We want a round two-wheel-drive robot chassis kit for schools and hobby clubs. Pupils build it with a small screwdriver and pliers, with no soldering or drilling, then bolt on their own controller and sensors with M3 screws. Plan on 20,000 kits a year.

It runs on flat indoor floors and table tops. It has to carry 0.5 kg on top, with the load's centre up to 30 mm off the middle, and still do 0.2 m/s on fresh cells. It should turn on the spot inside a 180 mm circle, pass under a 110 mm bar and weigh under 450 g with cells but no load. Power is 3 V from two AA (IEC R6) cells, changed by hand without tools. The motors may take about 1.2 W between them in normal running, and cells put in backwards mustn't damage anything. A pupil's controller steers it over a serial line. They should also be able to add optical wheel sensors later and count distance in steps of 12 mm or less.

Schools have drawers full of TT-pattern gearmotors and wheels, so ours must swap with them: double-ended shaft 37 mm long, 5.4 mm across with flats 3.7 mm apart, body 18.6 mm thick and 23 mm high, two M3 fixing holes through the body 17.5 mm apart and 20.6 mm from the shaft, and a size 130 DC motor. We make small plastic and metal goods in our own shop. One limit to know about: our spring coiler winds straight springs only, no tapers and no end eyes.

---

**1. What the loads ask**

I allow 385 g for the chassis with cells, so it weighs 0.885 kg, or 8.7 N, when loaded. Its own centre of mass should lie about 8 mm behind the axle, an estimate to be checked on a balance. With the load 30 mm off the middle, the joint centre of mass moves to 20 mm behind the axle or 13 mm ahead of it. With the load 30 mm to one side, one wheel carries 4.9 × 92/124 + 1.9 = 5.5 N.

**2. Staying upright: two casters**

One caster behind the axle is lighter, but a load 30 mm forward would tip the chassis onto its nose. So there is a caster at each end, with swivels 50.75 mm ahead of the axle and 47 mm behind it. Each roller trails by 13 mm. The worst case is reversing, when the rear roller swings in to 34 mm behind the axle. It then carries (4.9 × 30 + 3.8 × 8)/34 = 5.2 N, and the centre of mass is still 14 mm inside it.

Four rigid supports would fight over the load. I set the rollers 0.8 mm clear of the floor with the chassis level, so the tyres keep their grip. Without a load the chassis rests on the rear roller, tilted by 0.8/60, or 0.8°.

**3. Finding room for boards: two decks**

A single deck would lie at 47 mm, below the tyre tops at 65 mm. It would need wheel bays, and the cells and driver board would take about a third of what is left, among the casters' nuts and the sensor openings. I use two 135 mm discs of 3 mm acrylic, 30 mm apart:
- The lower disc is cut to an 88 mm waist between the wheels.
- The upper one stays round, 12 mm above the tyres, and its slots take M3 screws at many spacings.

The disc can hardly shrink, because the front caster's outer holes leave 1.7 mm of web at the rim.

The upper deck spans 79 mm between posts. Across the middle its slots and hole leave 39.5 mm of sheet. A central load gives 4.9 × 79/4 = 97 N mm over a section modulus of 59 mm³, or 1.6 MPa. Even tripled at the slots' ends, that is under the 10 MPa or so allowed for cast acrylic under lasting load.

**4. Speed: 65 mm wheels and 48:1**

On 3 V the motor turns at about 4,300 rpm, so 48:1 gives 90 rpm. If rolling drag is 5 % of the weight, each wheel needs 0.43 × 0.0325/2 = 0.007 N m. The gearmotor stalls at 0.04 N m, and about 0.03 is left after the driver's voltage drop. That leaves about 69 rpm, or 0.23 m/s. A 50 mm wheel would give 0.19 m/s and miss the target.

**5. A right-angle gearbox in the TT outline**

The motor lies fore and aft, so the first stage turns the corner. A bevel pair needs its pinion set exactly along its axis. A crown gear lets a plain pinion slide, so the motor pulls out through a 6.6 mm way once its strap is unhooked.

The stages are 32/10, 36/12, 30/18 and 36/12, all of module 0.5. Apart from the motor's pinion, the gears sit on two axes: a steel pin, and the output shaft itself, on which one gear idles.

I pair nylon with acetal. The idler touches the pin gear, the pin gear touches the output gear, and the idler also turns on the output shaft. With two plastics, one like pair can't be avoided. It is acetal on acetal at the idler's pinion, and it relies on grease.

At stall the last mesh carries 40/9 = 4.4 N. With a form factor of 0.35 the teeth see 4.4/(1.9 × 0.5 × 0.35) = 13 MPa.

The wheel overhangs. At the start of the shaft's flats the bending is 5.5 × 19 = 105 N mm over about 10 mm³, or 10 MPa in nylon. A 3 N sideways scrub at the floor adds as much again. The shaft runs straight in the housing. The thin inner wall takes 7.5/(5.4 × 1.4) = 1.0 MPa at 0.025 m/s, greased, and up to 1.8 MPa with that scrub. The shaft's fatigue life, with the step at its flats, and the bore's wear must be worked out before release, then tested.

**6. Hanging the gearmotors**

The TT fixing holes run parallel to the axle, so screws from above can't reach them. Folded metal brackets would work, but T-shaped plates cut from the deck sheet need no bending. They drop through the deck, and two M3 × 30 screws clamp each gearbox between a pair. The deck rests on the gearboxes, so the load doesn't hang on the T heads.

Outward from the gearbox come 3 mm of bracket, a 2.4 mm screw head and a 1.1 mm gap. The wheel therefore starts 49 mm from the middle, and the chassis is 150 mm wide.

**7. Counting distance**

A slotted disc pushes onto each inner shaft end. Twenty slots on a 65 mm wheel give 204/20 = 10.2 mm a pulse. The disc is opaque black acrylic. Cross-shaped openings in the lower deck let its edge rise 1.3 mm into the sheet and leave room for an optical gate.

**8. Cells and electronics**

Between the decks the cells would be hard to lift out by hand. The holder goes on top, behind the centre hole that its leads pass through. It overhangs the rear rim by 1.5 mm on the centre line.

The contact springs are straight, to suit our coiler. A rivet head clinches one end coil of each, so no eye is needed. Pressed to 4 mm, a spring gives 0.72 N/mm × 8 mm = 5.8 N.

The driver board is 58 × 30 mm and sits at the front between the decks. It has:
- a 1.5 A resettable fuse and a MOSFET pair that blocks reversed cells;
- a MOSFET bridge for each motor;
- a 5 V step-up rail for the microcontroller and the serial and sensor sockets.

Only the cell and motor sockets are drawn so far; the other parts must still be laid out.

The cell plug is JST XH and the motor plugs are JST PH, so cells can't be plugged into a motor socket. The motor leads run over the rear caster, between the discs and up a 16.5 mm hole. The cell leads keep a loop between the decks. No lead crosses a moving joint.

A gearmotor from the drawer has no PH plug, and pupils have no crimping tool. So the box must also hold two loose adapter leads, which aren't in the model yet, each with a PH plug crimped on in our shop and a two-pole screw terminal for the bare ends of the gearmotor's leads. In use, the terminals are to lie between the decks, behind the driver board.

**9. How the pieces are made**

- Decks, brackets and discs: laser-cut acrylic. The patterns are flat and need no tool.
- Gearbox halves and wheel rims: moulded ABS. Gears and shafts: moulded nylon or acetal. Compound gears are gated outside their thrust faces.
- Tyres: pressed natural rubber. Motor straps: moulded TPU.
- Caster plates and forks: pressed 0.8 mm DC01 steel, case-hardened for the balls, then zinc-plated.
- Caster rollers and cell holder: moulded PP.
- Standoffs: turned from hexagon brass.
- Driver board: 1.6 mm FR4 with soldered parts.
- Rivets: cold-headed. Tags and link: stamped brass. Caster washers: stamped DC01. Contact springs: coiled from spring steel.
- Bought: motors, gear pins, balls, screws, nuts, board spacers and connectors. The motor screws have a nylon locking patch, since liquid locker crazes acrylic.

**10. Order of assembly**

1. The shop builds the gearmotors with their slotted discs, the tyred wheels, casters, cell holder and board, with all leads soldered and plugs crimped.
2. The pupil screws the posts, caster standoffs and board to the lower deck. The two rear posts stand over the motor cans, with 1.5 mm free, so their screws have 1 mm heads.
3. The gearmotors, brackets and casters follow, then the wheels.
4. The cell holder is screwed to the upper deck. The motor plugs go in, the deck goes on with four nuts, then the cell plug and the cells.

For service, four nuts and one plug free the upper deck.

**11. Check against the brief**

- 0.5 kg, 30 mm off the middle: balance and deck met by calculation; the balance is to be tested, and the shaft's life isn't shown. A load centred over the cells has to stand on posts more than 16 mm high, with thumb nuts so that it comes off by hand for a cell change. Both must be added to the kit.
- 0.2 m/s loaded: 0.23 expected, to be tested, since the drag is assumed.
- 180 mm turning circle: met. The tyre corners lie within 82 mm of the centre, so 164 mm.
- 110 mm bar: met, 96 mm over the cells.
- 450 g: 385 g estimated, to be weighed.
- 1.2 W: 0.4 A × 3 V = 1.2 W for the motors, to be tested. The 5 V rail can add 0.5 W and its converter's loss.
- Reversed cells and serial control: provided for, to be tested.
- 12 mm steps: met, 10.2 mm.
- TT swap: met for all the sizes given. Connecting a gearmotor from the drawer with a screwdriver stays open until the two adapter leads are in the parts list.
- M3 mounting, tool-free cell change with no load over the cells, no soldering or drilling to build the kit, straight springs: met.
- Small screwdriver and pliers: met, with only cross-recess screws, M3 nuts and hexagon posts to turn.
- 20,000 kits a year: not shown; the laser, press and moulding hours per kit must be worked out.

Weak spots still open:
- A 3 mm edge under the front roller lifts the tyres by about 1 mm, and the drive is lost. This is a flat-floor chassis. The loss starts at 1.3 mm, so the buyer must say whether the floors have such edges.
- The left and right motor plugs are alike and can be swapped. They need marks.
- The board is held by two screws near its front edge, so it flexes when the motor plugs are pressed in. It needs a support under its rear edge.

design.py (build123d, millimetres) builds the pieces and their assembly, and ends with product, the parts list, where each made piece names the folder of its shop programs. Its other words: bodies: what moves as one, the first standing still; joins: how the copies of a body hold; joints: a tree, each at 0 in the pose drawn; flexible: thin and springy; couples: gears, screws, belts and cables; rolls: how it runs on the floor; cables: drawn only; order: each copy with the way it comes from, and how far; show: about six seconds of the product at work; set: formed after fitting; along: threaded on before the wire is fixed; carries: the load of its use; yearly: how many are made in a year; spec: the ratings, loads, sizes and flows of such a product; drives: what moves each axis; tools: tool points with their payload. Part 1 of 2:

FILE: design.py
"""Round two-deck robot chassis with two TT gearmotors and two swivel casters.

X runs along the axle, +Y toward the motor cans; the robot drives toward -Y, so its left is +X.
"""
import math

from build123d import *


SIDES = (1, -1)
BASE = (Align.CENTER, Align.CENTER, Align.MIN)
DRAFT, PIN_DRAFT = 0.7, 0.55  # moulded walls and cored holes

# Fasteners, M3 x 0.5
M3, M3_PITCH, M3_HOLE = 3, 0.5, 3.3
NUT_AF, NUT_H = 5.5, 2.4
PAN_D, PAN_H = 5.6, 2.4
COLLAR_D, COLLAR_H, COLLAR_PAN_D, COLLAR_PAN_H = 6.5, 0.6, 5, 2.2  # the casters' washer-head screws
LOW_HEAD_D, LOW_HEAD_H = 5, 1  # the two screws over the motor cans
FLAT_HEAD_D, FLAT_HEAD_H, COUNTERSINK_D = 5.6, 1.5, 6.6
MOTOR_SCREW_L, DECK_SCREW_L, CASTER_SCREW_L, BOARD_SCREW_L = 30, 8, 6, 16
TAPPING_D, TAPPING_L, TAPPING_HEAD_D, TAPPING_HEAD_H = 1.7, 14, 3.2, 1.4

# Standoffs
STANDOFF_AF, LONG_STANDOFF, SHORT_STANDOFF = 4.7, 30, 8
STUD_L, STUD_RELIEF_D, STUD_RELIEF_L, STANDOFF_CHAMFER = 6, 2.3, 0.9, 0.35
TAP_DRILL, TAP_DEPTH, DRILL_DEPTH, DRILL_POINT = 2.5, 6, 6.8, 140

# Gearbox, TT pattern: X from the output shaft toward the motor, Z along that shaft toward the robot's middle
BOX_NOSE, BOX_END, BOX_H, BOX_W, BOX_WALL, BOX_CORNER, BOX_EDGE = -11.2, 26, 23, 18.6, 1.4, 5, 0.7
NECK_END, NECK_D, NECK_W = 36.3, 22.6, 17.2
NOSE_TAB, NOSE_TAB_T, NOSE_TAB_HOLE = 5, 2.8, 2
MOUNT_X, MOUNT_PITCH, MOUNT_HOLE = 20.6, 17.5, 3.2
BOX_SCREW_X, BOX_SCREW_Y, BOX_SCREW_RECESS, BOX_SCREW_HOLE, BOX_SCREW_PILOT = 23, 5.6, 3.5, 1.9, 1.25
BOX_SCREW_SEAT = BOX_W / 2 - TAPPING_HEAD_H - 0.1
PEG_X, PEG_Y, PEG_D, PEG_L = -8.4, 8.7, 1.4, 2.5
NUB_D, NUB_H = 4, 1.8
LUG_X, LUG_L, LUG_W, LUG_H = 30, 4.5, 5.4, 1.5
SHAFT_D, SHAFT_FLATS, SHAFT_L, SHAFT_BORE, SHAFT_FLAT_L = 5.4, 3.7, 37, 1.6, 8.7
RUN, SLIP, END_PLAY = 0.2, 0.1, 0.1  # running and sliding play on the diameter, play along a shaft
SNUG, GRIP = 0.02, 0.2  # interference of a push fit's faces, and over its crush ribs or knurl
CRUSH_RIB_R, CRUSH_RIB_PITCH = 0.3, 2

# Gear train, 32/10 x 36/12 x 30/18 x 36/12 = 48:1, greased like the shaft's bores
MODULE, PRESSURE_ANGLE, BACKLASH, SHIFT = 0.5, 20, 0.1, 0.3
ADDENDUM, DEDENDUM = 1.1, 1.35  # long teeth keep the contact ratio over 1 with the play of the moulded bores
MOTOR_TEETH, CROWN_TEETH, SMALL_TEETH, LARGE_TEETH, IDLER_TEETH, PIN_GEAR_TEETH = 10, 32, 12, 36, 18, 30
MESH_CLOSER = 0.05  # under load the bores' play opens the centres by 0.25 at most, which leaves a contact ratio of 1.2
PIN_X = MODULE * (SMALL_TEETH + LARGE_TEETH) / 2 - MESH_CLOSER
PIN_D, PIN_L, PIN_FOOT, THRUST_D, SHAFT_BOSS_D = 2, 18, -8.4, 4.6, 8
GEAR_HUB_D, HUB_GATE_R, IDLER_GATE_R = 7.6, 3.2, 6  # the moulds' gates lie outside the thrust faces, with room for their stubs
CROWN_RADII, CROWN_TIPS, CROWN_PAD = (7.7, 8.2, 8.8), (-2.25, -2.15, -2.15), (2.4, 1.2)
CROWN_LEVELS = (-5.5, -4.8, -3.3, 1, 1.7)  # hub, disc, pinion, collar, top
IDLER_LEVELS = (-1.3, 0.6, 5.6)  # wheel, pinion, top
PIN_GEAR_LEVELS = (1.8, 3.8, 5.2, 7.8)  # hub, wheel, pinion, top
OUTPUT_LEVELS = (5.7, 7.6, 7.8)  # wheel, collar, top
PINION_L, PINION_WAY_D, KNURL_RIDGES = 4, 6.6, 10

# Motor, size 130: the shaft along +Z from the front face
MOTOR_X, MOTOR_D, MOTOR_W, CAN_L, CAN_WALL, CAP_L = 25.5, 20, 15, 20, 0.6, 5
FRONT_BOSS_D, FRONT_BOSS_L, REAR_BOSS_D, REAR_BOSS_L = 6, 1.6, 9, 2
ROTOR_SHAFT_D, ROTOR_NOSE, ROTOR_TAIL = 2, 7.7, -28
STACK_D, STACK_Z, STACK_L, POLE_W, COMMUTATOR_D, BUSH_D, BUSH_L = 12.6, -9.5, 10, 2, 3.8, 4.6, 1.6
CAP_KEY_W, CAP_KEY_L = 4, 2
TAB_X, TAB_Y, TAB_Z, TAB_W, TAB_T = 5.2, 9, -22, 2, 0.3
MOTOR_BACK = MOTOR_X + CAN_L + CAP_L + REAR_BOSS_L
STRAP_T, STRAP_W, STRAP_HOOK_W, STRAP_START, STRAP_STEP, STRAP_BEND, STRAP_HOLE = 1, 7.5, 10.5, 28, 41, 5, 3
STRAP_WINDOW_L, STRAP_WINDOW_W, STRAP_STRETCH = 5.5, 6, 0.4
STRAP_BACK = MOTOR_BACK - STRAP_STRETCH  # moulded short, so that it presses the motor home

# Wheel: Z outward from the rim's inner face
TYRE_D, WHEEL_W, TREAD_DEPTH, TREAD_BLOCKS, TREAD_GROOVE, TREAD_W, TYRE_WALL = 65, 26, 1, 28, 1.6, 14, 2.6
TYRE_SHOULDER, TYRE_STRETCH, CHEVRON, SIDEWALL_RING_D, SIDEWALL_RING_W = 4, 1.6, 4, 56, 0.8
RIM_D, BARREL_D, BARREL_BORE, FLANGE_T, RIM_LIP_BORE = 50.6, 47.6, 44.6, 1.4, 45.6
SPOKES, SPOKE_TIP_W, SPOKE_FLARE, SPOKE_ROOT_R, SPOKE_T, SPOKE_FACE = 5, 6.2, 10, 5, 2, 24
RIB_W, RIB_H, LEDGE_Z, LEDGE_W = 1.4, 3, 16, 0.8
DIMPLE_R, DIMPLE_D, DIMPLE_DEPTH = 15, 1.6, 0.4
HUB_D, HUB_REACH, HUB_CORE_D, SOCKET_LEAD, CUP_D, CUP_DEPTH, CUP_WALL = 10, 5.5, 3, 3, 15, 5, 1.6

# Heights and track
SHEET = 3
AXLE_Z = TYRE_D / 2
LOWER_Z = AXLE_Z + BOX_H / 2
LOWER_TOP = LOWER_Z + SHEET
UPPER_Z = LOWER_TOP + LONG_STANDOFF
GEARBOX_X = 33.2
BOX_INNER, BOX_OUTER = GEARBOX_X - BOX_W / 2, GEARBOX_X + BOX_W / 2
RIM_GAP = 1.1  # between the rim and the motor screws' heads
WHEEL_X = BOX_OUTER + SHEET + PAN_H + RIM_GAP

# Caster: Z up from the plate's top, the fork trailing toward +X
CASTER_Z = LOWER_Z - SHORT_STANDOFF
CASTER_Y = {"front": -50.75, "rear": 47}
CASTER_T, PLATE_CORNER, PLATE_SCALLOP, PLATE_HOLE = 0.8, 4.25, 1.8, 4
CASTER_HOLES = (29, 23.5)
BALL_D, BALLS, RACE_R, BALL_Z, RACE_BEND, RACE_SLOPE = 3, 18, 8.8, -2.8, 2.2, 30
DISH_Z, VALLEY_R, CROWN_Z = -1.9, 11.6, -3.5
FORK_D, FORK_W, FORK_EDGE, FORK_WAIST, FORK_TAIL, SKIRT_Z, SKIRT_X, EAR_R = 28, 20.6, 2.4, 2.5, 12.5, -8, -5, 4.5
TRAIL, ROLLER_D, ROLLER_W, ROLLER_CROWN, ROLLER_EDGE, ROLLER_WALL, ROLLER_HUB_D = 13, 25, 15, 0.7, 1.5, 2.6, 8
ROLLER_GAP = 0.8  # over the floor: more than shaft play and tyres let the chassis sink, so the tyres keep the load
ROLLER_PLAY = 0.6  # between the hub and each ear, with room for the stub of the mould's gate
ROLLER_Z = ROLLER_D / 2 + ROLLER_GAP - CASTER_Z
AXLE_D, AXLE_HEAD_D, AXLE_HEAD_H, AXLE_ROLL, RIVET_HEAD_H = 4, 7, 0.9, (5, 0.5), 1.2
AXLE_TAIL_D, AXLE_BORE = 3, 2.2  # the axle's tubular tail, behind its shoulder
PIVOT_D, PIVOT_TAIL_D, PIVOT_HEAD_D, PIVOT_SET_D, WASHER_D, PIVOT_PLAY = 6.5, 5, 10, 8, 12.6, 0.3
WASHER_Z = CROWN_Z - 2 * CASTER_T - PIVOT_PLAY

# Decks; lists give the +X half
DECK_D, WAIST, WHEEL_BAY, BAY_FLARE, TIP_R = 135, 88, 72, 12, 3
STANDOFF_X, STANDOFF_Y = 33, 39.5
CABLE_HOLE_D, CABLE_HOLE_Y, CENTRE_HOLE_D = 16.5, -17, 19.5
DISC_X, CROSS_BAR, CROSS_ARM = 17.5, (6.4, 19.4), (14.4, 7)
OVAL_X, OVAL_L, OVAL_W = 6, 5.4, 3.6
BOARD_HOLE, HOLDER_Y = (19, -54), 39.5
SPARE_HOLES = [(8, 52), (22, 52), (22.5, 58.5), (32.5, 53.5), (41.5, 47), (14.3, -27.5), (14.3, -50), (22.5, -59), (32.5, -54), (42, -47.5)]
SPARE_HOLES_MIDDLE = (-54, -63.5)
SLOT_W = 3.3
SIDE_SLOTS = [(24, 20, 58), (14, 30, 58), (0, 20, 58), (-10, 20, 58), (-20, 14, 57), (-33, 30, 52.5), (53, 32, 37.5), (-59.5, 13, 22)]  # y, from x, to x
CROSS_SLOTS, CROSS_SLOT_L = (60.5, 54, HOLDER_Y, -45), 44
UPPER_HOLES = [(18, 19), (23, 15.5), (19.7, -32.7), (24.7, -31)]
STEM_W, STEM_TIP, BRACKET_HEAD_W, BRACKET_HEAD_H, BRACKET_SLOT_L, BRACKET_PLAY = 12, 4.5, 17, 4.5, 6.5, 0.2
DISC_D, DISC_SLOTS, DISC_SLOT_RADII, DISC_SLOT_WIDTHS = 25.6, 20, (7.5, 11.6), (1.45, 2)
DISC_T = 2  # thin enough for the laser to leave the webs

# Battery holder for two IEC R6 (AA) cells: its leads leave at -Y
HOLDER_Z = UPPER_Z + SHEET  # on the upper deck, where the cells lift out by hand and the encoders' openings stay free
CELL_D, CELL_L, CELL_PIP_D, CELL_PIP_L, CELL_PITCH = 14.3, 50.3, 5.1, 1.2, 15.7
HOLDER_L, HOLDER_W, HOLDER_H, HOLDER_FLOOR, HOLDER_END, HOLDER_CORNER, HOLDER_DRAFT = 59, 32.5, 15, 1.8, 1.6, 1.5, 0.55
BAY_W, BAY_FILLET, DIVIDER_H, SIDE_LOW, SIDE_CUT, END_ROUND = 14.5, 3, 13, 7, (9, 26), 4
CELL_Z, HOLDER_INSIDE = HOLDER_FLOOR + CELL_D / 2, HOLDER_L / 2 - HOLDER_END
LIP_L, LIP_CATCH, LIP_WINDOW, LIP_Z, LIP_NOSE = 12, 1.4, 1.9, 4.6, 0.5
STRIP_T, STRIP_W, TAG_L, TAG_W, TAG_EYE = 0.3, 6, 4.4, 3.4, 1.2
RAMP_W, RAMP_H, RAMP_LAND, RAMP_WINDOW, RAMP_Z = 5, 0.9, 0.5, 1.3, CELL_Z + STRIP_W / 2 + RUN
RECESS_D, RIVET_WALL, LEAD_HOLE_D, LINK_GAP = 6.6, 1.1, 1.5, 1.6
CONTACT_D, CONTACT_TIP_D, CONTACT_H, CONTACT_EDGE = 6, 2.9, 0.9, 0.15
CONTACT_SHANK, CONTACT_BORE, CONTACT_ROLL = 2.8, 2.3, (4.2, 0.35)
SPRING_D, SPRING_WIRE, SPRING_COILS, SPRING_FREE = 5.5, 0.45, 4.5, 12
SPRING_BORE, SPRING_BARB, SPRING_RIVET_H = SPRING_D - 2 * SPRING_WIRE, 0.3, 0.6
SPRING_L = 2 * (HOLDER_INSIDE - STRIP_T) - CONTACT_H - CELL_L

BOARD_L, BOARD_W, BOARD_T, BOARD_CORNER, BOARD_Y, SPACER_D, SPACER_L = 58, 30, 1.6, 3, -45, 6, 8
BOARD_Z = LOWER_TOP + SPACER_L
LEAD_D, TWIST_PITCH = 1.2, 18

# Keyed two-pole connectors, JST XH for the cells and JST PH for the motors, so that neither fits the other's socket
XH = {"pitch": 2.5, "size": (7.4, 5.75, 7), "pins_y": 2.35, "pin": 0.64, "hole": 1, "mated": 9.8}
PH = {"pitch": 2, "size": (5.9, 4.5, 6), "pins_y": 1.7, "pin": 0.5, "hole": 0.75, "mated": 8}
SOCKET_WALL, SOCKET_FLOOR, SOCKET_TAIL, KEY_W, BARB, BARB_Z, LEAD_DEPTH = 0.6, 1.6, 3.4, 1.2, 0.3, 3, 2
SOCKETS = {"battery": (XH, 10, -10, 0), "left": (PH, 25, 2, 270), "right": (PH, -25, 2, 90)}  # series, x and y on the board, turn


def tan(angle):
    return math.tan(math.radians(angle))


def polar(radius, angle):
    return radius * math.cos(angle), radius * math.sin(angle)


def both_sides(points):
    return [(s * x, y) for x, y in points for s in SIDES]


def caster_holes(y):
    return [(s * CASTER_HOLES[0] / 2, y + e * CASTER_HOLES[1] / 2) for s in SIDES for e in SIDES]


STANDOFF_SPOTS = both_sides([(STANDOFF_X, -STANDOFF_Y), (STANDOFF_X, STANDOFF_Y)])
CASTER_SPOTS = caster_holes(CASTER_Y["front"]) + caster_holes(CASTER_Y["rear"])


def two_flats(diameter, across):
    """A circle with two flats: the section of the TT shaft, and of the motor."""
    with BuildSketch(mode=Mode.PRIVATE) as section:
        Circle(diameter / 2)
        Rectangle(diameter + 1, across, mode=Mode.INTERSECT)
    return section.sketch


def shaft_socket(ribs):
    """A push fit on the TT shaft; crush ribs on both flats keep the grip over the tolerances."""
    with BuildSketch(mode=Mode.PRIVATE) as socket:
        add(two_flats(SHAFT_D - SNUG, SHAFT_FLATS - SNUG))
        with GridLocations(CRUSH_RIB_PITCH, SHAFT_FLATS - GRIP + 2 * CRUSH_RIB_R, ribs, 2):
            Circle(CRUSH_RIB_R, mode=Mode.SUBTRACT)
    return socket.sketch


def turned(points, rounds=()):
    """A half section in the XZ plane, with some corners rounded: (index, radius)."""
    with BuildSketch(Plane.XZ, mode=Mode.PRIVATE) as section:
        Polygon(*points, align=None)
        for index, radius in rounds:
            fillet(section.vertices().sort_by_distance(points[index])[0], radius)
    return section.sketch


def core_pin(diameter, length):
    """The room that a mould's pin leaves, from z = 0 up: that diameter at its tip, and wider by the draft at its foot."""
    return Cone(diameter / 2 + length * tan(PIN_DRAFT), diameter / 2, length, align=BASE, mode=Mode.SUBTRACT)


def tubular_rivet(made_end, bore, grip, roll):
    """A rivet as set: made_end is its head and shank as (r, z), whose thin tail is rolled over at z = grip to a rim (across, high)."""
    (tail, floor), (across, high), k = made_end[-1], roll, len(made_end)
    section = [*made_end, (tail, grip), (across / 2, grip), (across / 2, grip + high), (bore / 2, grip + high), (bore / 2, floor), (0, floor)]
    with BuildPart() as rivet:
        revolve(turned(section, [(k + 2, 0.8 * high), (k + 3, 0.8 * high)]), Axis.Z)
    return rivet.part


# ---------------------------------------------------------------- acrylic

def make_lower_deck():
    with BuildPart() as deck:
        with BuildSketch() as plan:
            Circle(DECK_D / 2)
            reach = DECK_D / 2 - WAIST / 2
            for s in SIDES:
                Polygon(*[(s * (WAIST / 2 + x), e * (WHEEL_BAY / 2 + x * tan(BAY_FLARE)))
                          for x, e in ((0, -s), (reach, -s), (reach, s), (0, s))], align=None, mode=Mode.SUBTRACT)
            fillet(plan.vertices().filter_by(lambda v: abs(v.X) > WAIST / 2 + 1), TIP_R)
            # slots and edge notches for the four brackets
            with Locations(*both_sides([(BOX_INNER - (SHEET + BRACKET_PLAY) / 2, MOUNT_X), (BOX_OUTER + (SHEET + BRACKET_PLAY) / 2, MOUNT_X)])):
                Rectangle(SHEET + BRACKET_PLAY, STEM_W + BRACKET_PLAY, mode=Mode.SUBTRACT)
            # crosses for the encoder discs and their optical gates
            with Locations(*both_sides([(DISC_X, 0)])):
                Rectangle(*CROSS_BAR, mode=Mode.SUBTRACT)
                Rectangle(*CROSS_ARM, mode=Mode.SUBTRACT)
            with Locations(*both_sides([(OVAL_X, 0)])):  # for the screws of the gates' board
                SlotOverall(OVAL_L, OVAL_W, mode=Mode.SUBTRACT)
            with Locations((0, CABLE_HOLE_Y)):
                Circle(CABLE_HOLE_D / 2, mode=Mode.SUBTRACT)
            with Locations(*CASTER_SPOTS):  # four for each caster, with the front one's inner pair, which its plate needs
                Circle(M3_HOLE / 2, mode=Mode.SUBTRACT)
            with Locations(*STANDOFF_SPOTS, *both_sides([BOARD_HOLE, *SPARE_HOLES]), *[(0, y) for y in SPARE_HOLES_MIDDLE]):
                Circle(M3_HOLE / 2, mode=Mode.SUBTRACT)
        extrude(amount=SHEET)
    return deck.part


def make_upper_deck():
    with BuildPart() as deck:
        with BuildSketch():
            Circle(DECK_D / 2)
            Circle(CENTRE_HOLE_D / 2, mode=Mode.SUBTRACT)
            for y, start, end in SIDE_SLOTS:
                with Locations(*both_sides([((start + end) / 2, y)])):
                    SlotOverall(end - start, SLOT_W, mode=Mode.SUBTRACT)
            with Locations(*[(0, y) for y in CROSS_SLOTS]):
                SlotOverall(CROSS_SLOT_L, SLOT_W, mode=Mode.SUBTRACT)
            with Locations(*STANDOFF_SPOTS, *both_sides(UPPER_HOLES)):
                Circle(M3_HOLE / 2, mode=Mode.SUBTRACT)
        extrude(amount=SHEET)
    return deck.part


def make_motor_bracket():
    """A T whose head lies on the lower deck; the origin is level with the axle."""
    tip, shoulder = -MOUNT_PITCH / 2 - STEM_TIP, LOWER_TOP - AXLE_Z
    with BuildPart() as bracket:
        with BuildSketch() as plan:
            with Locations((0, tip)):
                Rectangle(STEM_W, shoulder - tip, align=(Align.CENTER, Align.MIN))
            with Locations((0, shoulder)):
                Rectangle(BRACKET_HEAD_W, BRACKET_HEAD_H, align=(Align.CENTER, Align.MIN))
            fillet(plan.vertices().group_by(Axis.Y)[0], 2)
            fillet(plan.vertices().group_by(Axis.Y)[-1], 1)
            with Locations((0, -MOUNT_PITCH / 2)):
                Circle(M3_HOLE / 2, mode=Mode.SUBTRACT)
            with Locations((0, (MOUNT_PITCH + BRACKET_SLOT_L - M3_HOLE) / 2)):
                SlotOverall(BRACKET_SLOT_L, M3_HOLE, rotation=90, mode=Mode.SUBTRACT)
        extrude(amount=SHEET)
    return bracket.part


def make_encoder_disc():
    """Black acrylic, which stops the gate's infrared with or without its paper."""
    (inner, outer), (narrow, wide) = DISC_SLOT_RADII, DISC_SLOT_WIDTHS
    with BuildPart() as disc:
        with BuildSketch():
            Circle(DISC_D / 2)
            with PolarLocations(0, DISC_SLOTS):
                Polygon((inner, -narrow / 2), (outer, -wide / 2), (outer, wide / 2), (inner, narrow / 2), align=None, mode=Mode.SUBTRACT)
            add(shaft_socket(ribs=1), mode=Mode.SUBTRACT)
        extrude(amount=DISC_T)
    return disc.part


# ---------------------------------------------------------------- gearbox

def gear_room():
    """The hollow of one housing half; its corners are filled for the pegs and the screws."""
    nose, side, wall = BOX_NOSE + BOX_WALL, BOX_H / 2 - BOX_WALL, MOTOR_X - BOX_WALL
    half = [(nose, 5), (-5, side), (MOUNT_X - 2.5, side), (MOUNT_X - 2.5, 7.4), (BOX_SCREW_X - 1.2, 3.5), (wall, 3.5)]
    with BuildPart(mode=Mode.PRIVATE) as room:
        with BuildSketch():
            Polygon(*[(x, -y) for x, y in half], *half[::-1], align=None)
        extrude(amount=BOX_W / 2 - BOX_WALL, taper=DRAFT)
    return room.part


def half_barrel(diameter, width, start, end):
    """The upper half of a two-flat barrel along X, with draft on its ends."""
    lean = width / 2 * tan(DRAFT)
    with BuildPart(mode=Mode.PRIVATE) as barrel:
        with BuildSketch(Plane.XZ):
            Polygon((start - lean, 0), (end + lean, 0), (end, width / 2), (start, width / 2), align=None)
        extrude(amount=diameter, both=True)
        with Locations(((start + end) / 2, 0, 0)):
            Cylinder(diameter / 2, end - start + 2, rotation=(0, 90, 0), mode=Mode.INTERSECT)
    return barrel.part


def gearbox_half():
    """What case and cover share; the parting face is z = 0 and the outside is up."""
    with BuildPart(mode=Mode.PRIVATE) as half:
        with BuildSketch() as plan:
            with Locations(((BOX_NOSE + BOX_END) / 2, 0)):
                Rectangle(BOX_END - BOX_NOSE, BOX_H)
            fillet(plan.vertices().group_by(Axis.X)[0], BOX_CORNER)
        extrude(amount=BOX_W / 2, taper=DRAFT)
        fillet(half.edges().group_by(Axis.Z)[-1].filter_by(lambda e: e.center().X < BOX_END - 1), BOX_EDGE)
        add(half_barrel(NECK_D, NECK_W, MOTOR_X, NECK_END))
        # nose tab
        with BuildSketch():
            with Locations((BOX_NOSE - NOSE_TAB / 2 + 0.5, 0)):
                RectangleRounded(NOSE_TAB + 1, NOSE_TAB, 0.5)
            with Locations((BOX_NOSE - NOSE_TAB / 2, 0)):
                Circle(NOSE_TAB_HOLE / 2, mode=Mode.SUBTRACT)
        extrude(amount=NOSE_TAB_T / 2)
        # strap lug, with a ramp that the strap rides up
        with BuildSketch(Plane.XZ):
            foot, top = NECK_W / 2, NECK_W / 2 + LUG_H
            Polygon((LUG_X, foot), (LUG_X + LUG_L, foot), (LUG_X + LUG_H, top), (LUG_X, top), align=None)
        extrude(amount=LUG_W / 2, both=True)
        add(gear_room(), mode=Mode.SUBTRACT)
        # the pocket centres the size 130 motor, and the way in front of it passes the pinion, so that the motor pulls out
        add(half_barrel(MOTOR_D + RUN, MOTOR_W + SLIP, MOTOR_X, NECK_END + 1), mode=Mode.SUBTRACT)
        with Locations((MOTOR_X, 0, 0)):
            Cylinder(PINION_WAY_D / 2, 4, rotation=(0, 90, 0), mode=Mode.SUBTRACT)
        Cylinder((SHAFT_D + RUN) / 2, BOX_W, align=BASE, mode=Mode.SUBTRACT)
        with Locations(*[(MOUNT_X, s * MOUNT_PITCH / 2) for s in SIDES]):
            core_pin(MOUNT_HOLE, BOX_W / 2 + 1)
    return half.part


def make_gearbox_case():
    """The half on the wheel's side: it carries the gear pin, and takes the pegs and screws."""
    floor = BOX_W / 2 - BOX_WALL
    with BuildPart() as case:
        add(gearbox_half())
        inside = Plane.XY.offset(floor)
        with BuildSketch(inside):  # boss under the crown gear
            with Locations((PIN_X, 0)):
                Circle(THRUST_D / 2)
        extrude(amount=-(floor + CROWN_LEVELS[0] - END_PLAY))
        with BuildSketch(inside):  # pad behind the crown gear's mesh, which keeps it from tilting away
            with Locations((PIN_X + CROWN_RADII[0], 0)):
                SlotOverall(*CROWN_PAD)
        extrude(amount=-(floor + CROWN_LEVELS[1] - END_PLAY), taper=DRAFT)
        with BuildSketch(inside):  # bearing of the output shaft
            Circle(SHAFT_BOSS_D / 2)
        extrude(amount=-(floor + CROWN_LEVELS[1] - 3 * END_PLAY))
        with BuildSketch(inside):  # half collar that the idler gear lies on, clear of the crown gear
            Circle(SHAFT_BOSS_D / 2 - 0.1)
            Rectangle(SHAFT_BOSS_D, SHAFT_BOSS_D, align=(Align.MAX, Align.CENTER), mode=Mode.INTERSECT)
        extrude(amount=-(floor + IDLER_LEVELS[0] - END_PLAY), taper=DRAFT)
        core_pin(SHAFT_D + RUN, floor)
        with Locations((PIN_X, 0)):  # the pin is a push fit in both halves, and doesn't turn
            Cylinder(PIN_D / 2, -PIN_FOOT, align=BASE, mode=Mode.SUBTRACT)
        with Locations(*[(BOX_SCREW_X, s * BOX_SCREW_Y) for s in SIDES]):
            core_pin(BOX_SCREW_PILOT, floor)
        with Locations(*[(PEG_X, s * PEG_Y) for s in SIDES]):
            core_pin(PEG_D + SLIP, 2 * PEG_L)
    return case.part


def make_gearbox_cover():
    """The inboard half; its nub holds the gear pin's other end."""
    with BuildPart() as cover:
        add(gearbox_half())
        with Locations((PIN_X, 0, BOX_W / 2)):
            Cylinder(NUB_D / 2, NUB_H, align=BASE)
        fillet(cover.edges().group_by(Axis.Z)[-1], 0.5)
        with Locations((PIN_X, 0)):
            Cylinder(PIN_D / 2, PIN_FOOT + PIN_L + 0.3, align=BASE, mode=Mode.SUBTRACT)
        with Locations(*[(BOX_SCREW_X, s * BOX_SCREW_Y) for s in SIDES]):
            core_pin(BOX_SCREW_HOLE, BOX_W / 2)
            with Locations((0, 0, BOX_SCREW_SEAT)):
                Cylinder(BOX_SCREW_RECESS / 2, BOX_WALL + 1, align=BASE, mode=Mode.SUBTRACT)
        with Locations(*[(PEG_X, s * PEG_Y, -PEG_L) for s in SIDES]):
            Cylinder(PEG_D / 2, PEG_L, align=BASE)
        chamfer(cover.edges().group_by(Axis.Z)[0], 0.3)
    return cover.part


def tooth_angle(teeth, shift, radius):
    """Half the angle that an involute tooth takes at that radius, without backlash."""
    pressure = math.radians(PRESSURE_ANGLE)
    local = math.acos(min(1, MODULE * teeth / 2 * math.cos(pressure) / radius))
    return (math.pi / 2 + 2 * shift * math.tan(pressure)) / teeth + math.tan(pressure) - pressure - math.tan(local) + local


def spur(teeth, shift=0.0, phase=0.0):
    """An involute gear with a tooth on +X, or turned on by phase pitches."""
    pitch = MODULE * teeth / 2
    root, tip = pitch + MODULE * (shift - DEDENDUM), pitch + MODULE * min(shift + ADDENDUM, SHIFT + 1)  # the pinions' tips keep a land
    start = max(root, pitch * math.cos(math.radians(PRESSURE_ANGLE)))
    flank = [(r, tooth_angle(teeth, shift, r) - BACKLASH / 4 / pitch) for r in (start, (start + tip) / 2, tip)]
    step, foot = 2 * math.pi / teeth, flank[0][1]
    with BuildSketch(mode=Mode.PRIVATE) as gear:
        with BuildLine():
            for k in range(teeth):
                at = (k + phase) * step
                for s in SIDES:
                    ThreePointArc(*[polar(r, at + s * half) for r, half in flank])
                    if start > root:
                        Line(polar(root, at + s * foot), polar(start, at + s * foot))
                Line(*[polar(tip, at + s * flank[-1][1]) for s in SIDES])
                Line(polar(root, at + foot), polar(root, at + step - foot))
        make_face()
    return gear.sketch


def layer(sketch, bottom, top):
    return extrude(Plane.XY.offset(bottom) * sketch, amount=top - bottom, dir=(0, 0, 1))


def make_motor_pinion():
    with BuildPart() as pinion:
        layer(spur(MOTOR_TEETH, SHIFT, phase=0.5), 0, PINION_L)
        Hole((ROTOR_SHAFT_D - SNUG) / 2)
    return pinion.part


def crown_tooth():
    """One face-gear tooth on +X: at each radius it is the rack that suits the motor pinion there."""
    sections = []
    for radius, tip in zip(CROWN_RADII, CROWN_TIPS):
        rolling = radius * MOTOR_TEETH / CROWN_TEETH
        slope = math.tan(math.acos(MODULE * MOTOR_TEETH / 2 * math.cos(math.radians(PRESSURE_ANGLE)) / rolling))
        half = rolling * (math.pi / MOTOR_TEETH - tooth_angle(MOTOR_TEETH, SHIFT, rolling)) - BACKLASH / 4
        corners = [(s * (half - (z + rolling) * slope), z) for s, z in ((-1, CROWN_LEVELS[2]), (1, CROWN_LEVELS[2]), (1, tip), (-1, tip))]
        sections.append(Wire.make_polygon([(radius, y, z) for y, z in corners]))
    return Solid.make_loft(sections, ruled=True)


def make_crown_gear():
    hub, disc, pinion, collar, top = CROWN_LEVELS
    with BuildPart() as gear:
        with Locations((0, 0, hub)):
            Cylinder(GEAR_HUB_D / 2, disc - hub, align=BASE)
        with Locations((0, 0, disc)):
            Cylinder(CROWN_RADII[-1] + 0.1, pinion - disc, align=BASE)
        with PolarLocations(0, CROWN_TEETH, start_angle=180 / CROWN_TEETH):
            add(crown_tooth())
        layer(spur(SMALL_TEETH, SHIFT, phase=0.5), pinion, collar)
        with Locations((0, 0, collar)):  # the pin gear runs on this collar
            Cylinder(THRUST_D / 2, top - collar, align=BASE)
        Hole((PIN_D + SLIP) / 2)
    return gear.part


def make_idler_gear():
    """It turns freely on the output shaft."""
    wheel, pinion, top = IDLER_LEVELS
    with BuildPart() as gear:
        layer(spur(LARGE_TEETH, -SHIFT), wheel, pinion)
        layer(spur(IDLER_TEETH), pinion, top)
        Hole((SHAFT_D + RUN) / 2)
    return gear.part


def make_pin_gear():
    hub, wheel, pinion, top = PIN_GEAR_LEVELS
    with BuildPart() as gear:
        with Locations((0, 0, hub)):
            Cylinder(GEAR_HUB_D / 2, wheel - hub, align=BASE)
        layer(spur(PIN_GEAR_TEETH, phase=0.5), wheel, pinion)
        layer(spur(SMALL_TEETH, SHIFT, phase=0.5), pinion, top)
        Hole((PIN_D + SLIP) / 2)
    return gear.part


def make_output_shaft():
    """The output gear with both shaft ends, TT pattern: 5.4 across, 3.7 over the flats."""
    wheel, collar, top = OUTPUT_LEVELS
    with BuildPart() as shaft:
        extrude(two_flats(SHAFT_D, SHAFT_FLATS), amount=SHAFT_L / 2, both=True)
        chamfer(shaft.edges().filter_by(lambda e: abs(e.center().Z) > SHAFT_L / 2 - 0.1), 0.3)
        Cylinder(SHAFT_D / 2, SHAFT_L - 2 * SHAFT_FLAT_L)
        layer(spur(LARGE_TEETH, -SHIFT), wheel, collar)
        with Locations((0, 0, collar)):
            Cylinder(SHAFT_BOSS_D / 2, top - collar, align=BASE)
        with Locations(Pos(0, 0, -SHAFT_L / 2), Pos(0, 0, SHAFT_L / 2) * Rot(180, 0, 0)):
            core_pin(SHAFT_BORE, SHAFT_L / 2)
    return shaft.part


def strap_form(grow):
    """The U that the strap follows, seen along the gearbox's Y: its inside, or grown to its outside."""
    start, end = STRAP_START - 5, STRAP_BACK + grow
    half = [(x, NECK_W / 2 + grow + (NECK_END - x) * tan(1)) for x in (start, end)]
    return turned([*[(x, -z) for x, z in half], *half[::-1]], [(1, STRAP_BEND + grow), (2, STRAP_BEND + grow)])


def make_motor_strap():
    with BuildPart() as strap:
        extrude(strap_form(STRAP_T), amount=STRAP_HOOK_W, both=True)
        extrude(strap_form(0), amount=STRAP_HOOK_W, both=True, mode=Mode.SUBTRACT)
        with BuildSketch() as plan:
            half = [(STRAP_START, STRAP_HOOK_W / 2), (STRAP_STEP, STRAP_HOOK_W / 2 - 0.2), (STRAP_STEP + 2, STRAP_W / 2), (MOTOR_BACK + 2, STRAP_W / 2 - 0.2)]
            Polygon(*[(x, -y) for x, y in half], *half[::-1], align=None)
            with Locations((LUG_X + STRAP_WINDOW_L / 2, 0)):
                Rectangle(STRAP_WINDOW_L, STRAP_WINDOW_W, mode=Mode.SUBTRACT)
        extrude(amount=BOX_W, both=True, mode=Mode.INTERSECT)
        with Locations((STRAP_BACK, 0, 0)):
            Cylinder(STRAP_HOLE / 2, 4 * STRAP_T, rotation=(0, 90, 0), mode=Mode.SUBTRACT)
    return strap.part


# ---------------------------------------------------------------- motor, bought as a unit

def cap_keys():
    """The end cap's two keys, which lie in notches of the can."""
    with BuildPart(mode=Mode.PRIVATE) as keys:
        layer(two_flats(MOTOR_D + 1, CAP_KEY_W), -CAN_L, -CAN_L + CAP_KEY_L)
    return keys.part


def make_motor_can():
    with BuildPart() as can:
        layer(two_flats(MOTOR_D, MOTOR_W), -CAN_L, 0)
        fillet(can.edges().group_by(Axis.Z)[-1], 0.8)
        Cylinder(FRONT_BOSS_D / 2, FRONT_BOSS_L, align=BASE)
        extrude(Plane.XY.offset(-CAN_WALL) * two_flats(MOTOR_D - 2 * CAN_WALL, MOTOR_W - 2 * CAN_WALL), amount=-CAN_L, mode=Mode.SUBTRACT)
        with Locations((0, 0, -CAN_WALL)):
            Cylinder(BUSH_D / 2, BUSH_L, align=BASE, mode=Mode.SUBTRACT)
        Hole(ROTOR_SHAFT_D / 2 + 0.3)
        add(cap_keys(), mode=Mode.SUBTRACT)
    return can.part


def make_motor_magnet():
    with BuildPart() as magnet:
        with BuildSketch(Plane.XY.offset(STACK_Z)):
            add(two_flats(MOTOR_D - 2 * CAN_WALL, STACK_D - 1))
            Circle(STACK_D / 2 + 0.4, mode=Mode.SUBTRACT)
            Rectangle(MOTOR_D, MOTOR_D, align=(Align.MIN, Align.CENTER), mode=Mode.INTERSECT)
        extrude(amount=STACK_L / 2 + 1, both=True)
    return magnet.part


def make_motor_brush():
    """A leaf that lies on the commutator and ends outside in the solder tab."""
    touch, wall = COMMUTATOR_D / 2, MOTOR_W / 2 - 2
    line = [(touch, -1.5), (touch, 1.5), (TAB_X - TAB_T / 2, wall), (TAB_X - TAB_T / 2, TAB_Y + TAB_W / 2)]
    with BuildPart() as brush:
        with BuildSketch(Plane.XY.offset(TAB_Z)):
            Polygon(*[(x + TAB_T, y) for x, y in line], *line[::-1], align=None)
        extrude(amount=TAB_W / 2, both=True)
        with Locations((TAB_X, TAB_Y, TAB_Z)):
            Cylinder(0.5, 1, rotation=(0, 90, 0), mode=Mode.SUBTRACT)
    return brush.part


def make_motor_end_cap():
    back = -CAN_L - CAP_L
    with BuildPart() as cap:
        layer(two_flats(MOTOR_D, MOTOR_W), back, -CAN_L)
        fillet(cap.edges().group_by(Axis.Z)[0], 1.5)
        with Locations((0, 0, back - REAR_BOSS_L)):
            Cylinder(REAR_BOSS_D / 2, REAR_BOSS_L, align=BASE)
        fillet(cap.edges().group_by(Axis.Z)[0], 1)
        layer(two_flats(MOTOR_D, CAP_KEY_W), -CAN_L, -CAN_L + CAP_KEY_L)
        extrude(Plane.XY.offset(back + 1.2) * two_flats(MOTOR_D - 3, MOTOR_W - 3), amount=CAN_L, mode=Mode.SUBTRACT)
        with Locations((0, 0, back + 1.2 - BUSH_L)):
            Cylinder(BUSH_D / 2, BUSH_L, align=BASE, mode=Mode.SUBTRACT)
        Hole(ROTOR_SHAFT_D / 2 + 0.3, depth=-ROTOR_TAIL)
        with Locations(*[(s * TAB_X, MOTOR_W / 2, TAB_Z) for s in SIDES]):
            Box(TAB_T, 4, TAB_W, mode=Mode.SUBTRACT)
    return cap.part


def make_motor_bush():
    with BuildPart() as bush:
        Cylinder(BUSH_D / 2, BUSH_L, align=BASE)
        Hole(ROTOR_SHAFT_D / 2 + 0.02)
    return bush.part


def make_motor_rotor():
    """Shaft, three-pole lamination stack, commutator and thrust collars."""
    with BuildPart() as rotor:
        with Locations((0, 0, ROTOR_TAIL)):
            Cylinder(ROTOR_SHAFT_D / 2, ROTOR_NOSE - ROTOR_TAIL, align=BASE)
        chamfer(rotor.edges().filter_by(GeomType.CIRCLE), 0.2)
        with BuildSketch(Plane.XY.offset(ROTOR_NOSE - PINION_L)):  # straight knurl under the pinion
            with PolarLocations(ROTOR_SHAFT_D / 2 - GRIP / 4, KNURL_RIDGES):
                RegularPolygon(0.75 * GRIP, 3)
        extrude(amount=PINION_L - 1)
        with BuildSketch(Plane.XY.offset(STACK_Z)):
            Circle(STACK_D / 2)
            Circle(STACK_D / 2 - 0.9, mode=Mode.SUBTRACT)
            with PolarLocations(STACK_D / 2, 3, start_angle=60):
                Rectangle(4, 1.8, mode=Mode.SUBTRACT)
            with PolarLocations(STACK_D / 4, 3):
                Rectangle(STACK_D / 2 - 1, POLE_W)
            Circle(COMMUTATOR_D / 2)
        extrude(amount=STACK_L / 2, both=True)
        with Locations((0, 0, -CAN_L - CAP_L + 1.2 + END_PLAY)):
            Cylinder(COMMUTATOR_D / 2, CAN_L + CAP_L - 1.2 - CAN_WALL - 2 * END_PLAY, align=BASE)
    return rotor.part


def make_motor_coil():
    with BuildPart() as coil:
        with BuildSketch(Plane.YZ.offset(COMMUTATOR_D / 2 + 0.7)):
            with Locations((0, STACK_Z)):
                RectangleRounded(POLE_W + 3.6, STACK_L + 3.6, 1.8)
                Rectangle(POLE_W, STACK_L, mode=Mode.SUBTRACT)
        extrude(amount=2)
    return coil.part


# ---------------------------------------------------------------- wheel

def spoke_window():
    """The opening between two spokes, about +X."""
    radius = BARREL_BORE / 2 - LEDGE_W - 0.5
    spread = 180 / SPOKES + SPOKE_FLARE
    x, y = polar(radius, math.pi / SPOKES - math.asin(SPOKE_TIP_W / 2 / radius))
    apex = x - y / tan(spread)
    with BuildSketch(mode=Mode.PRIVATE) as window:
        with BuildLine():
            Polyline((x, y), (apex, 0), (x, -y))
            ThreePointArc((x, -y), (radius, 0), (x, y))
        make_face()
        fillet(window.vertices().group_by(Axis.X)[-1], 0.6)
        fillet(window.vertices().sort_by(Axis.X)[0], SPOKE_ROOT_R)
    return window.sketch


def make_wheel_rim():
    back, floor = SPOKE_FACE - SPOKE_T, SPOKE_FACE - CUP_DEPTH
    bore, hub, cup = BARREL_BORE / 2, HUB_D / 2, CUP_D / 2
    ledge = bore - LEDGE_Z * tan(1)
    section = [(0, -HUB_REACH), (hub - 0.2, -HUB_REACH), (hub + 0.1, floor - CUP_WALL), (cup + CUP_WALL - 0.5, floor - CUP_WALL), (cup + CUP_WALL, back),
               (bore - back * tan(1) - LEDGE_W, back), (ledge - LEDGE_W, LEDGE_Z + LEDGE_W), (ledge, LEDGE_Z), (bore, 0),
               (RIM_D / 2, 0), (RIM_D / 2, FLANGE_T), (BARREL_D / 2, FLANGE_T),
               (BARREL_D / 2, WHEEL_W - FLANGE_T), (RIM_D / 2, WHEEL_W - FLANGE_T), (RIM_D / 2, WHEEL_W), (RIM_LIP_BORE / 2, WHEEL_W),
               (bore, SPOKE_FACE), (cup, SPOKE_FACE), (cup - 0.5, floor), (hub, floor), (hub - 0.2, SPOKE_FACE - 1), (0, SPOKE_FACE - 1)]
    with BuildPart() as rim:
        revolve(turned(section, [(1, 0.6), (3, 1.5), (8, 0.5), (9, 0.5), (14, 0.5), (17, 0.8), (20, 1)]), Axis.Z)
        with BuildSketch():
            with PolarLocations(0, SPOKES, start_angle=180 / SPOKES):
                add(spoke_window())
        extrude(amount=WHEEL_W, mode=Mode.SUBTRACT)
        with BuildSketch(Plane.YZ.offset(cup + 0.5), mode=Mode.PRIVATE) as rib_section:
            Polygon((-RIB_W / 2 + 0.2, back - RIB_H), (RIB_W / 2 - 0.2, back - RIB_H), (RIB_W / 2, back), (-RIB_W / 2, back), align=None)
        rib = extrude(rib_section.sketch, amount=bore - cup - 0.3, mode=Mode.PRIVATE)
        with PolarLocations(0, SPOKES):
            add(rib)
        with Locations((0, 0, SPOKE_FACE - DIMPLE_DEPTH)), PolarLocations(DIMPLE_R, SPOKES):
            Cone(DIMPLE_D / 2 - DIMPLE_DEPTH, DIMPLE_D / 2, DIMPLE_DEPTH, align=BASE, mode=Mode.SUBTRACT)
        # socket for the TT shaft, and a cored hole behind it that keeps the hub's wall even
        socket = GEARBOX_X + SHAFT_L / 2 - WHEEL_X + HUB_REACH
        extrude(Plane.XY.offset(-HUB_REACH) * shaft_socket(ribs=2), amount=socket, mode=Mode.SUBTRACT)
        lead_in = ((0, 0.5), (SOCKET_LEAD, -GRIP - 0.02))
        loft([Plane.XY.offset(z - HUB_REACH) * two_flats(SHAFT_D + flare, SHAFT_FLATS + flare) for z, flare in lead_in], mode=Mode.SUBTRACT)
        with Locations((0, 0, socket - HUB_REACH)):
            core_pin(HUB_CORE_D, back - 1 - socket + HUB_REACH)
    return rim.part


def tread_sipe():
    """One cross groove of the tread: a chevron over the crown that runs straight down both shoulders."""
    floor, edge, groove = TYRE_D / 2 - TREAD_DEPTH, TREAD_W / 2, TREAD_GROOVE / 2
    with BuildPart(mode=Mode.PRIVATE) as sipe:
        with BuildSketch(Plane.YZ.offset(RIM_D / 2)):
            line = [(0, -WHEEL_W), (0, -edge), (CHEVRON, 0), (0, edge), (0, WHEEL_W)]
            Polygon(*[(y + groove - CHEVRON / 2, z) for y, z in line], *[(y - groove - CHEVRON / 2, z) for y, z in line[::-1]], align=None)
        extrude(amount=TYRE_D / 4)
        half = [(TYRE_D, WHEEL_W / 2 + 0.5), (floor - 3, WHEEL_W / 2 + 0.5), (floor - 0.5, edge + 3), (floor, edge)]
        extrude(turned([*[(r, -z) for r, z in half], *half[::-1]]), amount=CHEVRON, both=True, mode=Mode.INTERSECT)
    return sipe.part


def make_tyre():
    """A hollow shell about z = 0, whose beads are stretched on behind the rim's flanges."""
    seat, flange, edge = (BARREL_D - TYRE_STRETCH) / 2, WHEEL_W / 2 - FLANGE_T, TREAD_W / 2
    skin = [(0, WHEEL_W / 2), (TYRE_D / 2 - 0.6, WHEEL_W / 2), (TYRE_D / 2, edge)]
    with BuildPart() as tyre:
        revolve(turned([*[(r, -z) for r, z in skin], *skin[::-1]], [(1, TYRE_SHOULDER), (4, TYRE_SHOULDER)]), Axis.Z)
        with PolarLocations(0, TREAD_BLOCKS, start_angle=180 / TREAD_BLOCKS):
            add(tread_sipe(), mode=Mode.SUBTRACT)
        with BuildSketch(Plane.XZ):
            with Locations(*[(TYRE_D / 2, z) for z in (-edge, 0, edge)]):
                Rectangle(2 * TREAD_DEPTH + 0.3, TREAD_GROOVE)
            with Locations(*[(SIDEWALL_RING_D / 2, s * (WHEEL_W / 2 + 0.1)) for s in SIDES]):  # where the tread meets the smooth sidewalls
                Circle(SIDEWALL_RING_W / 2)
        revolve(axis=Axis.Z, mode=Mode.SUBTRACT)
        roof, side = TYRE_D / 2 - TYRE_WALL - 0.2, WHEEL_W / 2 - TYRE_WALL
        half = [(0, WHEEL_W), (RIM_D / 2 + 0.6, WHEEL_W / 2 + 0.5), (RIM_D / 2 + 0.1, flange), (seat, flange), (seat, flange - 2),
                (RIM_D / 2 + 1.5, side), (roof - 0.5, side), (roof, edge)]
        revolve(turned([*[(r, -z) for r, z in half], *half[::-1]], [(6, 1.4), (9, 1.4)]), Axis.Z, mode=Mode.SUBTRACT)
    return tyre.part


# ---------------------------------------------------------------- caster

def pressed_side(line, shift, close):
    """The half section between z = close and one face of a pressing; line is the sheet's middle, from the axis outward."""
    angles = [math.atan2(b[1] - a[1], b[0] - a[0]) for a, b in zip(line, line[1:])]
    angles = [angles[0], *angles, angles[-1]]
    points, rounds = [], []
    for k, ((r, z), before, after) in enumerate(zip(line, angles, angles[1:])):
        across = polar(shift / math.cos((after - before) / 2), (before + after + math.pi) / 2)
        points.append((round(r + across[0], 6), z + across[1]))
        if after != before:
            rounds.append((k, RACE_BEND - math.copysign(1, after - before) * shift))
    return turned([*points, (points[-1][0], close), (0, close)], rounds)


def race_apex(way):
    """Where the two slopes of a ball race meet, above (1) or below (-1) the balls."""
    return BALL_Z + way * ((BALL_D + CASTER_T) / 2 + RACE_BEND * (1 / math.cos(math.radians(RACE_SLOPE)) - 1))


def plate_line():
    apex, dish, flange, slope = race_apex(1), DISH_Z - CASTER_T / 2, -CASTER_T / 2, tan(RACE_SLOPE)
    valley = apex - (VALLEY_R - RACE_R) * slope
    return [(0, dish), (RACE_R - (apex - dish) / slope, dish), (RACE_R, apex), (VALLEY_R, valley),
            (VALLEY_R + (flange - valley) / slope, flange), (CASTER_HOLES[0], flange)]


def plate_outline():
    """Round corners about the four holes; the long sides are straight, the short ones scalloped."""
    x, y = CASTER_HOLES[0] / 2, CASTER_HOLES[1] / 2
    lean = 2 * math.atan(PLATE_SCALLOP / y)
    dx, dy = polar(PLATE_CORNER, -lean)
    with BuildSketch(mode=Mode.PRIVATE) as plan:
        with BuildLine():
            for s in SIDES:
                Line((-x, s * (y + PLATE_CORNER)), (x, s * (y + PLATE_CORNER)))
                ThreePointArc((s * (x + dx), -y - dy), (s * (x + PLATE_CORNER - PLATE_SCALLOP), 0), (s * (x + dx), y + dy))
                for e in SIDES:
                    ThreePointArc((s * (x + dx), e * (y + dy)), (s * (x + PLATE_CORNER), e * y), (s * x, e * (y + PLATE_CORNER)))
        make_face()
    return plan.sketch


def make_caster_plate():
    with BuildPart() as plate:
        revolve(pressed_side(plate_line(), CASTER_T / 2, -10), Axis.Z)
        revolve(pressed_side(plate_line(), -CASTER_T / 2, -10), Axis.Z, mode=Mode.SUBTRACT)
        extrude(plate_outline(), amount=10, both=True, mode=Mode.INTERSECT)
        Hole(PIVOT_TAIL_D / 2 + 0.05)
        with Locations(*caster_holes(0)):
            Hole(PLATE_HOLE / 2)
    return plate.part


def fork_form(inset, depth, reach):
    """The drawn cup's outside (inset 0) or inside: a round crown with its race, running out into two flat cheeks."""
    apex, middle = race_apex(-1), CROWN_Z - CASTER_T / 2
    run = (middle - apex) / tan(RACE_SLOPE)
    line = [(0, middle), (RACE_R - run, middle), (RACE_R, apex), (RACE_R + run, middle), (FORK_D / 2 - FORK_EDGE, middle)]
    with BuildPart(mode=Mode.PRIVATE) as form:
        with BuildSketch(Plane.XY.offset(CROWN_Z - inset)) as plan:
            Circle(FORK_D / 2 - inset)
            Rectangle(reach, FORK_W - 2 * inset, align=(Align.MIN, Align.CENTER))
            fillet(plan.vertices().filter_by(lambda v: 0 < v.X < FORK_D / 2), FORK_WAIST + inset)
        extrude(amount=inset - depth)
        fillet(form.edges().group_by(Axis.Z)[-1].filter_by(lambda e: e.center().X < reach - 0.1), FORK_EDGE - inset)
        revolve(pressed_side(line, CASTER_T / 2 - inset, 0), Axis.Z, mode=Mode.SUBTRACT)
    return form.part

def fork_side():
    """The fork's trimmed outline from the side: a short skirt in front that sweeps down into the ears."""
    with BuildSketch(Plane.XZ, mode=Mode.PRIVATE) as side:
        ear = Vector(TRAIL, ROLLER_Z)
        touches = []
        for corner, way in (((SKIRT_X, SKIRT_Z), 1), ((FORK_TAIL, CROWN_Z - FORK_EDGE), -1)):
            out = Vector(corner) - ear
            touches.append(ear + Vector(polar(EAR_R, math.atan2(out.Y, out.X) + way * math.acos(EAR_R / out.length))))
        with BuildLine():
            Polyline(touches[0], (SKIRT_X, SKIRT_Z), (-FORK_D, SKIRT_Z), (-FORK_D, 0), (FORK_TAIL, 0), (FORK_TAIL, CROWN_Z - FORK_EDGE), touches[1])
            ThreePointArc(touches[1], ear - Vector(0, EAR_R), touches[0])
        make_face()
        fillet(side.vertices().sort_by_distance((SKIRT_X, SKIRT_Z))[0], 8)
    return side.sketch


def make_caster_fork():
    with BuildPart() as fork:
        add(fork_form(0, 30, 25))
        add(fork_form(CASTER_T, 31, 26), mode=Mode.SUBTRACT)
        extrude(fork_side(), amount=FORK_D, both=True, mode=Mode.INTERSECT)
        Hole((PIVOT_D + RUN) / 2)
        for s, shank in zip(SIDES, (AXLE_D, AXLE_TAIL_D)):  # one ear passes the axle, the other only its tail
            with Locations((TRAIL, s * FORK_W / 2, ROLLER_Z)):
                Cylinder((shank + SLIP) / 2, 4 * CASTER_T, rotation=(90, 0, 0), mode=Mode.SUBTRACT)
    return fork.part


def pivot_shank():
    """The pivot's head and shoulder as (r, z), up to the plate."""
    head, seat = WASHER_Z - RIVET_HEAD_H, DISH_Z - CASTER_T
    return [(0, head + 0.4), (1.5, head + 0.4), (2, head), (PIVOT_HEAD_D / 2 - 0.5, head), (PIVOT_HEAD_D / 2, head + 0.5), (PIVOT_HEAD_D / 2, WASHER_Z),
            (PIVOT_D / 2, WASHER_Z), (PIVOT_D / 2, seat), (PIVOT_TAIL_D / 2, seat)]


def make_caster_pivot():
    """A shoulder rivet, spun over on the plate by an orbital riveter."""
    top = DISH_Z + RIVET_HEAD_H
    with BuildPart() as pivot:
        revolve(turned([*pivot_shank(), (PIVOT_TAIL_D / 2, DISH_Z), (PIVOT_SET_D / 2, DISH_Z), (PIVOT_SET_D / 2, top), (0, top)], [(11, 0.8)]), Axis.Z)
    return pivot.part


def make_pivot_washer():
    with BuildPart() as washer:
        Cylinder(WASHER_D / 2, CASTER_T, align=BASE)
        Hole((PIVOT_D + RUN) / 2)
    return washer.part


def axle_shank():
    """The roller axle's head, journal and shoulder as (r, z)."""
    seat, end, shoulder = -FORK_W / 2, -FORK_W / 2 - AXLE_HEAD_H, FORK_W / 2 - CASTER_T
    return [(0, end), (AXLE_HEAD_D / 2 - 0.5, end), (AXLE_HEAD_D / 2, end + 0.5), (AXLE_HEAD_D / 2, seat),
            (AXLE_D / 2, seat), (AXLE_D / 2, shoulder), (AXLE_TAIL_D / 2, shoulder)]


def make_roller_axle():
    """A semi-tubular shoulder rivet: the second ear is clinched against the shoulder, so the fork keeps its width and the journal its size."""
    return tubular_rivet(axle_shank(), AXLE_BORE, FORK_W / 2, AXLE_ROLL)


def make_caster_roller():
    """A crowned tread on a web and a hub."""
    radius, side, web, hub = ROLLER_D / 2, ROLLER_W / 2, ROLLER_WALL / 2, FORK_W / 2 - CASTER_T - ROLLER_PLAY
    inner, bore = radius - ROLLER_WALL - ROLLER_CROWN, (AXLE_D + RUN) / 2
    half = [(radius - ROLLER_CROWN, side), (inner + 0.3, side), (inner, web),
            (ROLLER_HUB_D / 2 + 0.2, web), (ROLLER_HUB_D / 2, hub), (bore + hub * tan(PIN_DRAFT), hub)]
    with BuildPart() as roller:
        with BuildSketch(Plane.XZ) as section:
            with BuildLine():
                Polyline(*half, (bore, 0), *[(r, -z) for r, z in half[::-1]])
                ThreePointArc((radius - ROLLER_CROWN, -side), (radius, 0), half[0])
            make_face()
            fillet(section.vertices().group_by(Axis.X)[-1], ROLLER_EDGE)
            fillet(section.vertices().filter_by(lambda v: abs(abs(v.Y) - web) < 0.01), 1)
        revolve(axis=Axis.Z)
    return roller.part


def make_ball():
    with BuildPart() as ball:
        Sphere(BALL_D / 2)
    return ball.part


# ---------------------------------------------------------------- standoffs

def standoff(length):
    """Hexagon from z = 0 up, tapped M3 from below, with an M3 stud on top."""
    corner, tip, edge = STANDOFF_AF / math.sqrt(3), length + STUD_L, STANDOFF_CHAMFER
    point = DRILL_DEPTH + TAP_DRILL / 2 / tan(DRILL_POINT / 2)
    section = [(0, point), (TAP_DRILL / 2, DRILL_DEPTH), (TAP_DRILL / 2, TAP_DEPTH), (M3 / 2, TAP_DEPTH), (M3 / 2, 0),
               (STANDOFF_AF / 2 - 0.05, 0), (corner + 0.05, edge), (corner + 0.05, length - edge), (STANDOFF_AF / 2 - 0.05, length),
               (STUD_RELIEF_D / 2, length), (STUD_RELIEF_D / 2, length + STUD_RELIEF_L), (M3 / 2, length + STUD_RELIEF_L),
               (M3 / 2, tip - edge), (M3 / 2 - edge, tip), (0, tip)]
    with BuildPart() as part:
        with BuildSketch():
            RegularPolygon(corner, 6)
        extrude(amount=tip)
        revolve(turned(section), Axis.Z, mode=Mode.INTERSECT)
    return part.part


def make_long_standoff():
    return standoff(LONG_STANDOFF)


def make_short_standoff():
    return standoff(SHORT_STANDOFF)


# ---------------------------------------------------------------- battery holder

def holder_bays():
    """The room for two cells, with a divider between them that keeps each under its lip."""
    lean = tan(HOLDER_DRAFT)
    with BuildPart(mode=Mode.PRIVATE) as room:
        with BuildSketch(Plane.XZ) as bays:
            with Locations(*both_sides([(CELL_PITCH / 2, HOLDER_FLOOR)])):
                Polygon((-BAY_W / 2, 0), (BAY_W / 2, 0), (BAY_W / 2 + HOLDER_H * lean, HOLDER_H), (-BAY_W / 2 - HOLDER_H * lean, HOLDER_H), align=None)
            fillet(bays.vertices().group_by(Axis.Y)[0], BAY_FILLET)
            with Locations((0, DIVIDER_H)):
                Rectangle(CELL_PITCH, HOLDER_FLOOR + HOLDER_H - DIVIDER_H, align=(Align.CENTER, Align.MIN))
        extrude(amount=HOLDER_L, both=True)
        with BuildSketch(Plane.YZ):  # the divider stops short of the rear wall, where the series link crosses
            gap, low = HOLDER_INSIDE - LINK_GAP, CELL_Z - STRIP_W / 2 - RUN
            Polygon((gap, low), (HOLDER_L, low), (HOLDER_L, HOLDER_H), (gap - RUN, HOLDER_H), align=None)
        extrude(amount=CELL_PITCH / 2, both=True)
        with BuildSketch(Plane.YZ):
            Polygon(*[(s * (HOLDER_INSIDE + (z - CELL_Z) * lean), z) for s, z in ((-1, 0), (1, 0), (1, 2 * HOLDER_H), (-1, 2 * HOLDER_H))], align=None)
        extrude(amount=HOLDER_W, both=True, mode=Mode.INTERSECT)
    return room.part


def finger_cutouts():
    """The side walls are cut down toward both ends, so that a finger gets under the cells, and the end walls' corners are rounded."""
    with BuildPart(mode=Mode.PRIVATE) as cutouts:
        with BuildSketch(Plane.YZ):
            for s in SIDES:
                near, far = s * SIDE_CUT[0], s * SIDE_CUT[1]
                Polygon(*[(near + 2 * s, SIDE_LOW), (far - s, SIDE_LOW), (far, HOLDER_H + 1), (near, HOLDER_H + 1)][::s], align=None)
        extrude(amount=HOLDER_W, both=True)
        for s in SIDES:
            with BuildSketch(Plane.XZ.offset(s * HOLDER_L / 2)):
                with Locations((0, HOLDER_H - END_ROUND + 1)):
                    Rectangle(2 * HOLDER_W, END_ROUND, align=(Align.CENTER, Align.MIN))
                with Locations((0, HOLDER_H + SLIP)):
                    RectangleRounded(HOLDER_W + SLIP, HOLDER_H, END_ROUND, align=(Align.CENTER, Align.MAX), mode=Mode.SUBTRACT)
            extrude(amount=HOLDER_L / 2 - SIDE_CUT[1] + 2, both=True)
        Box(CELL_PITCH, 2 * HOLDER_L, 3 * HOLDER_H, mode=Mode.SUBTRACT)
    return cutouts.part


def lip_windows():
    """A slit in the floor under each lip lets the mould form the lip's underside."""
    wall, lean, top = (CELL_PITCH + BAY_W) / 2, tan(HOLDER_DRAFT), CELL_Z + LIP_Z
    with BuildPart(mode=Mode.PRIVATE) as windows:
        with BuildSketch(Plane.XZ):
            for s in SIDES:
                corners = [(wall - LIP_WINDOW - 0.3, -1), (wall + 0.1 + top * lean, -1), (wall + 0.1, top - 1), (wall - 0.5, top), (wall - LIP_WINDOW, top)]
                Polygon(*[(s * x, z) for x, z in corners][::s], align=None)
        extrude(amount=LIP_L / 2 + 0.2, both=True)
    return windows.part


def ramp_windows():
    """A slit in the floor at each plus contact, through which the mould forms the underside of its ramp."""
    face = HOLDER_INSIDE + (RAMP_Z - CELL_Z) * tan(HOLDER_DRAFT) + SNUG
    with BuildPart(mode=Mode.PRIVATE) as windows:
        with BuildSketch(Plane.XY.offset(RAMP_Z)):
            with Locations(*[(s * CELL_PITCH / 2, s * (face - RAMP_WINDOW / 2)) for s in SIDES]):
                Rectangle(RAMP_W + 2 * RUN, RAMP_WINDOW)
        extrude(amount=-RAMP_Z - 1, taper=-HOLDER_DRAFT)
    return windows.part
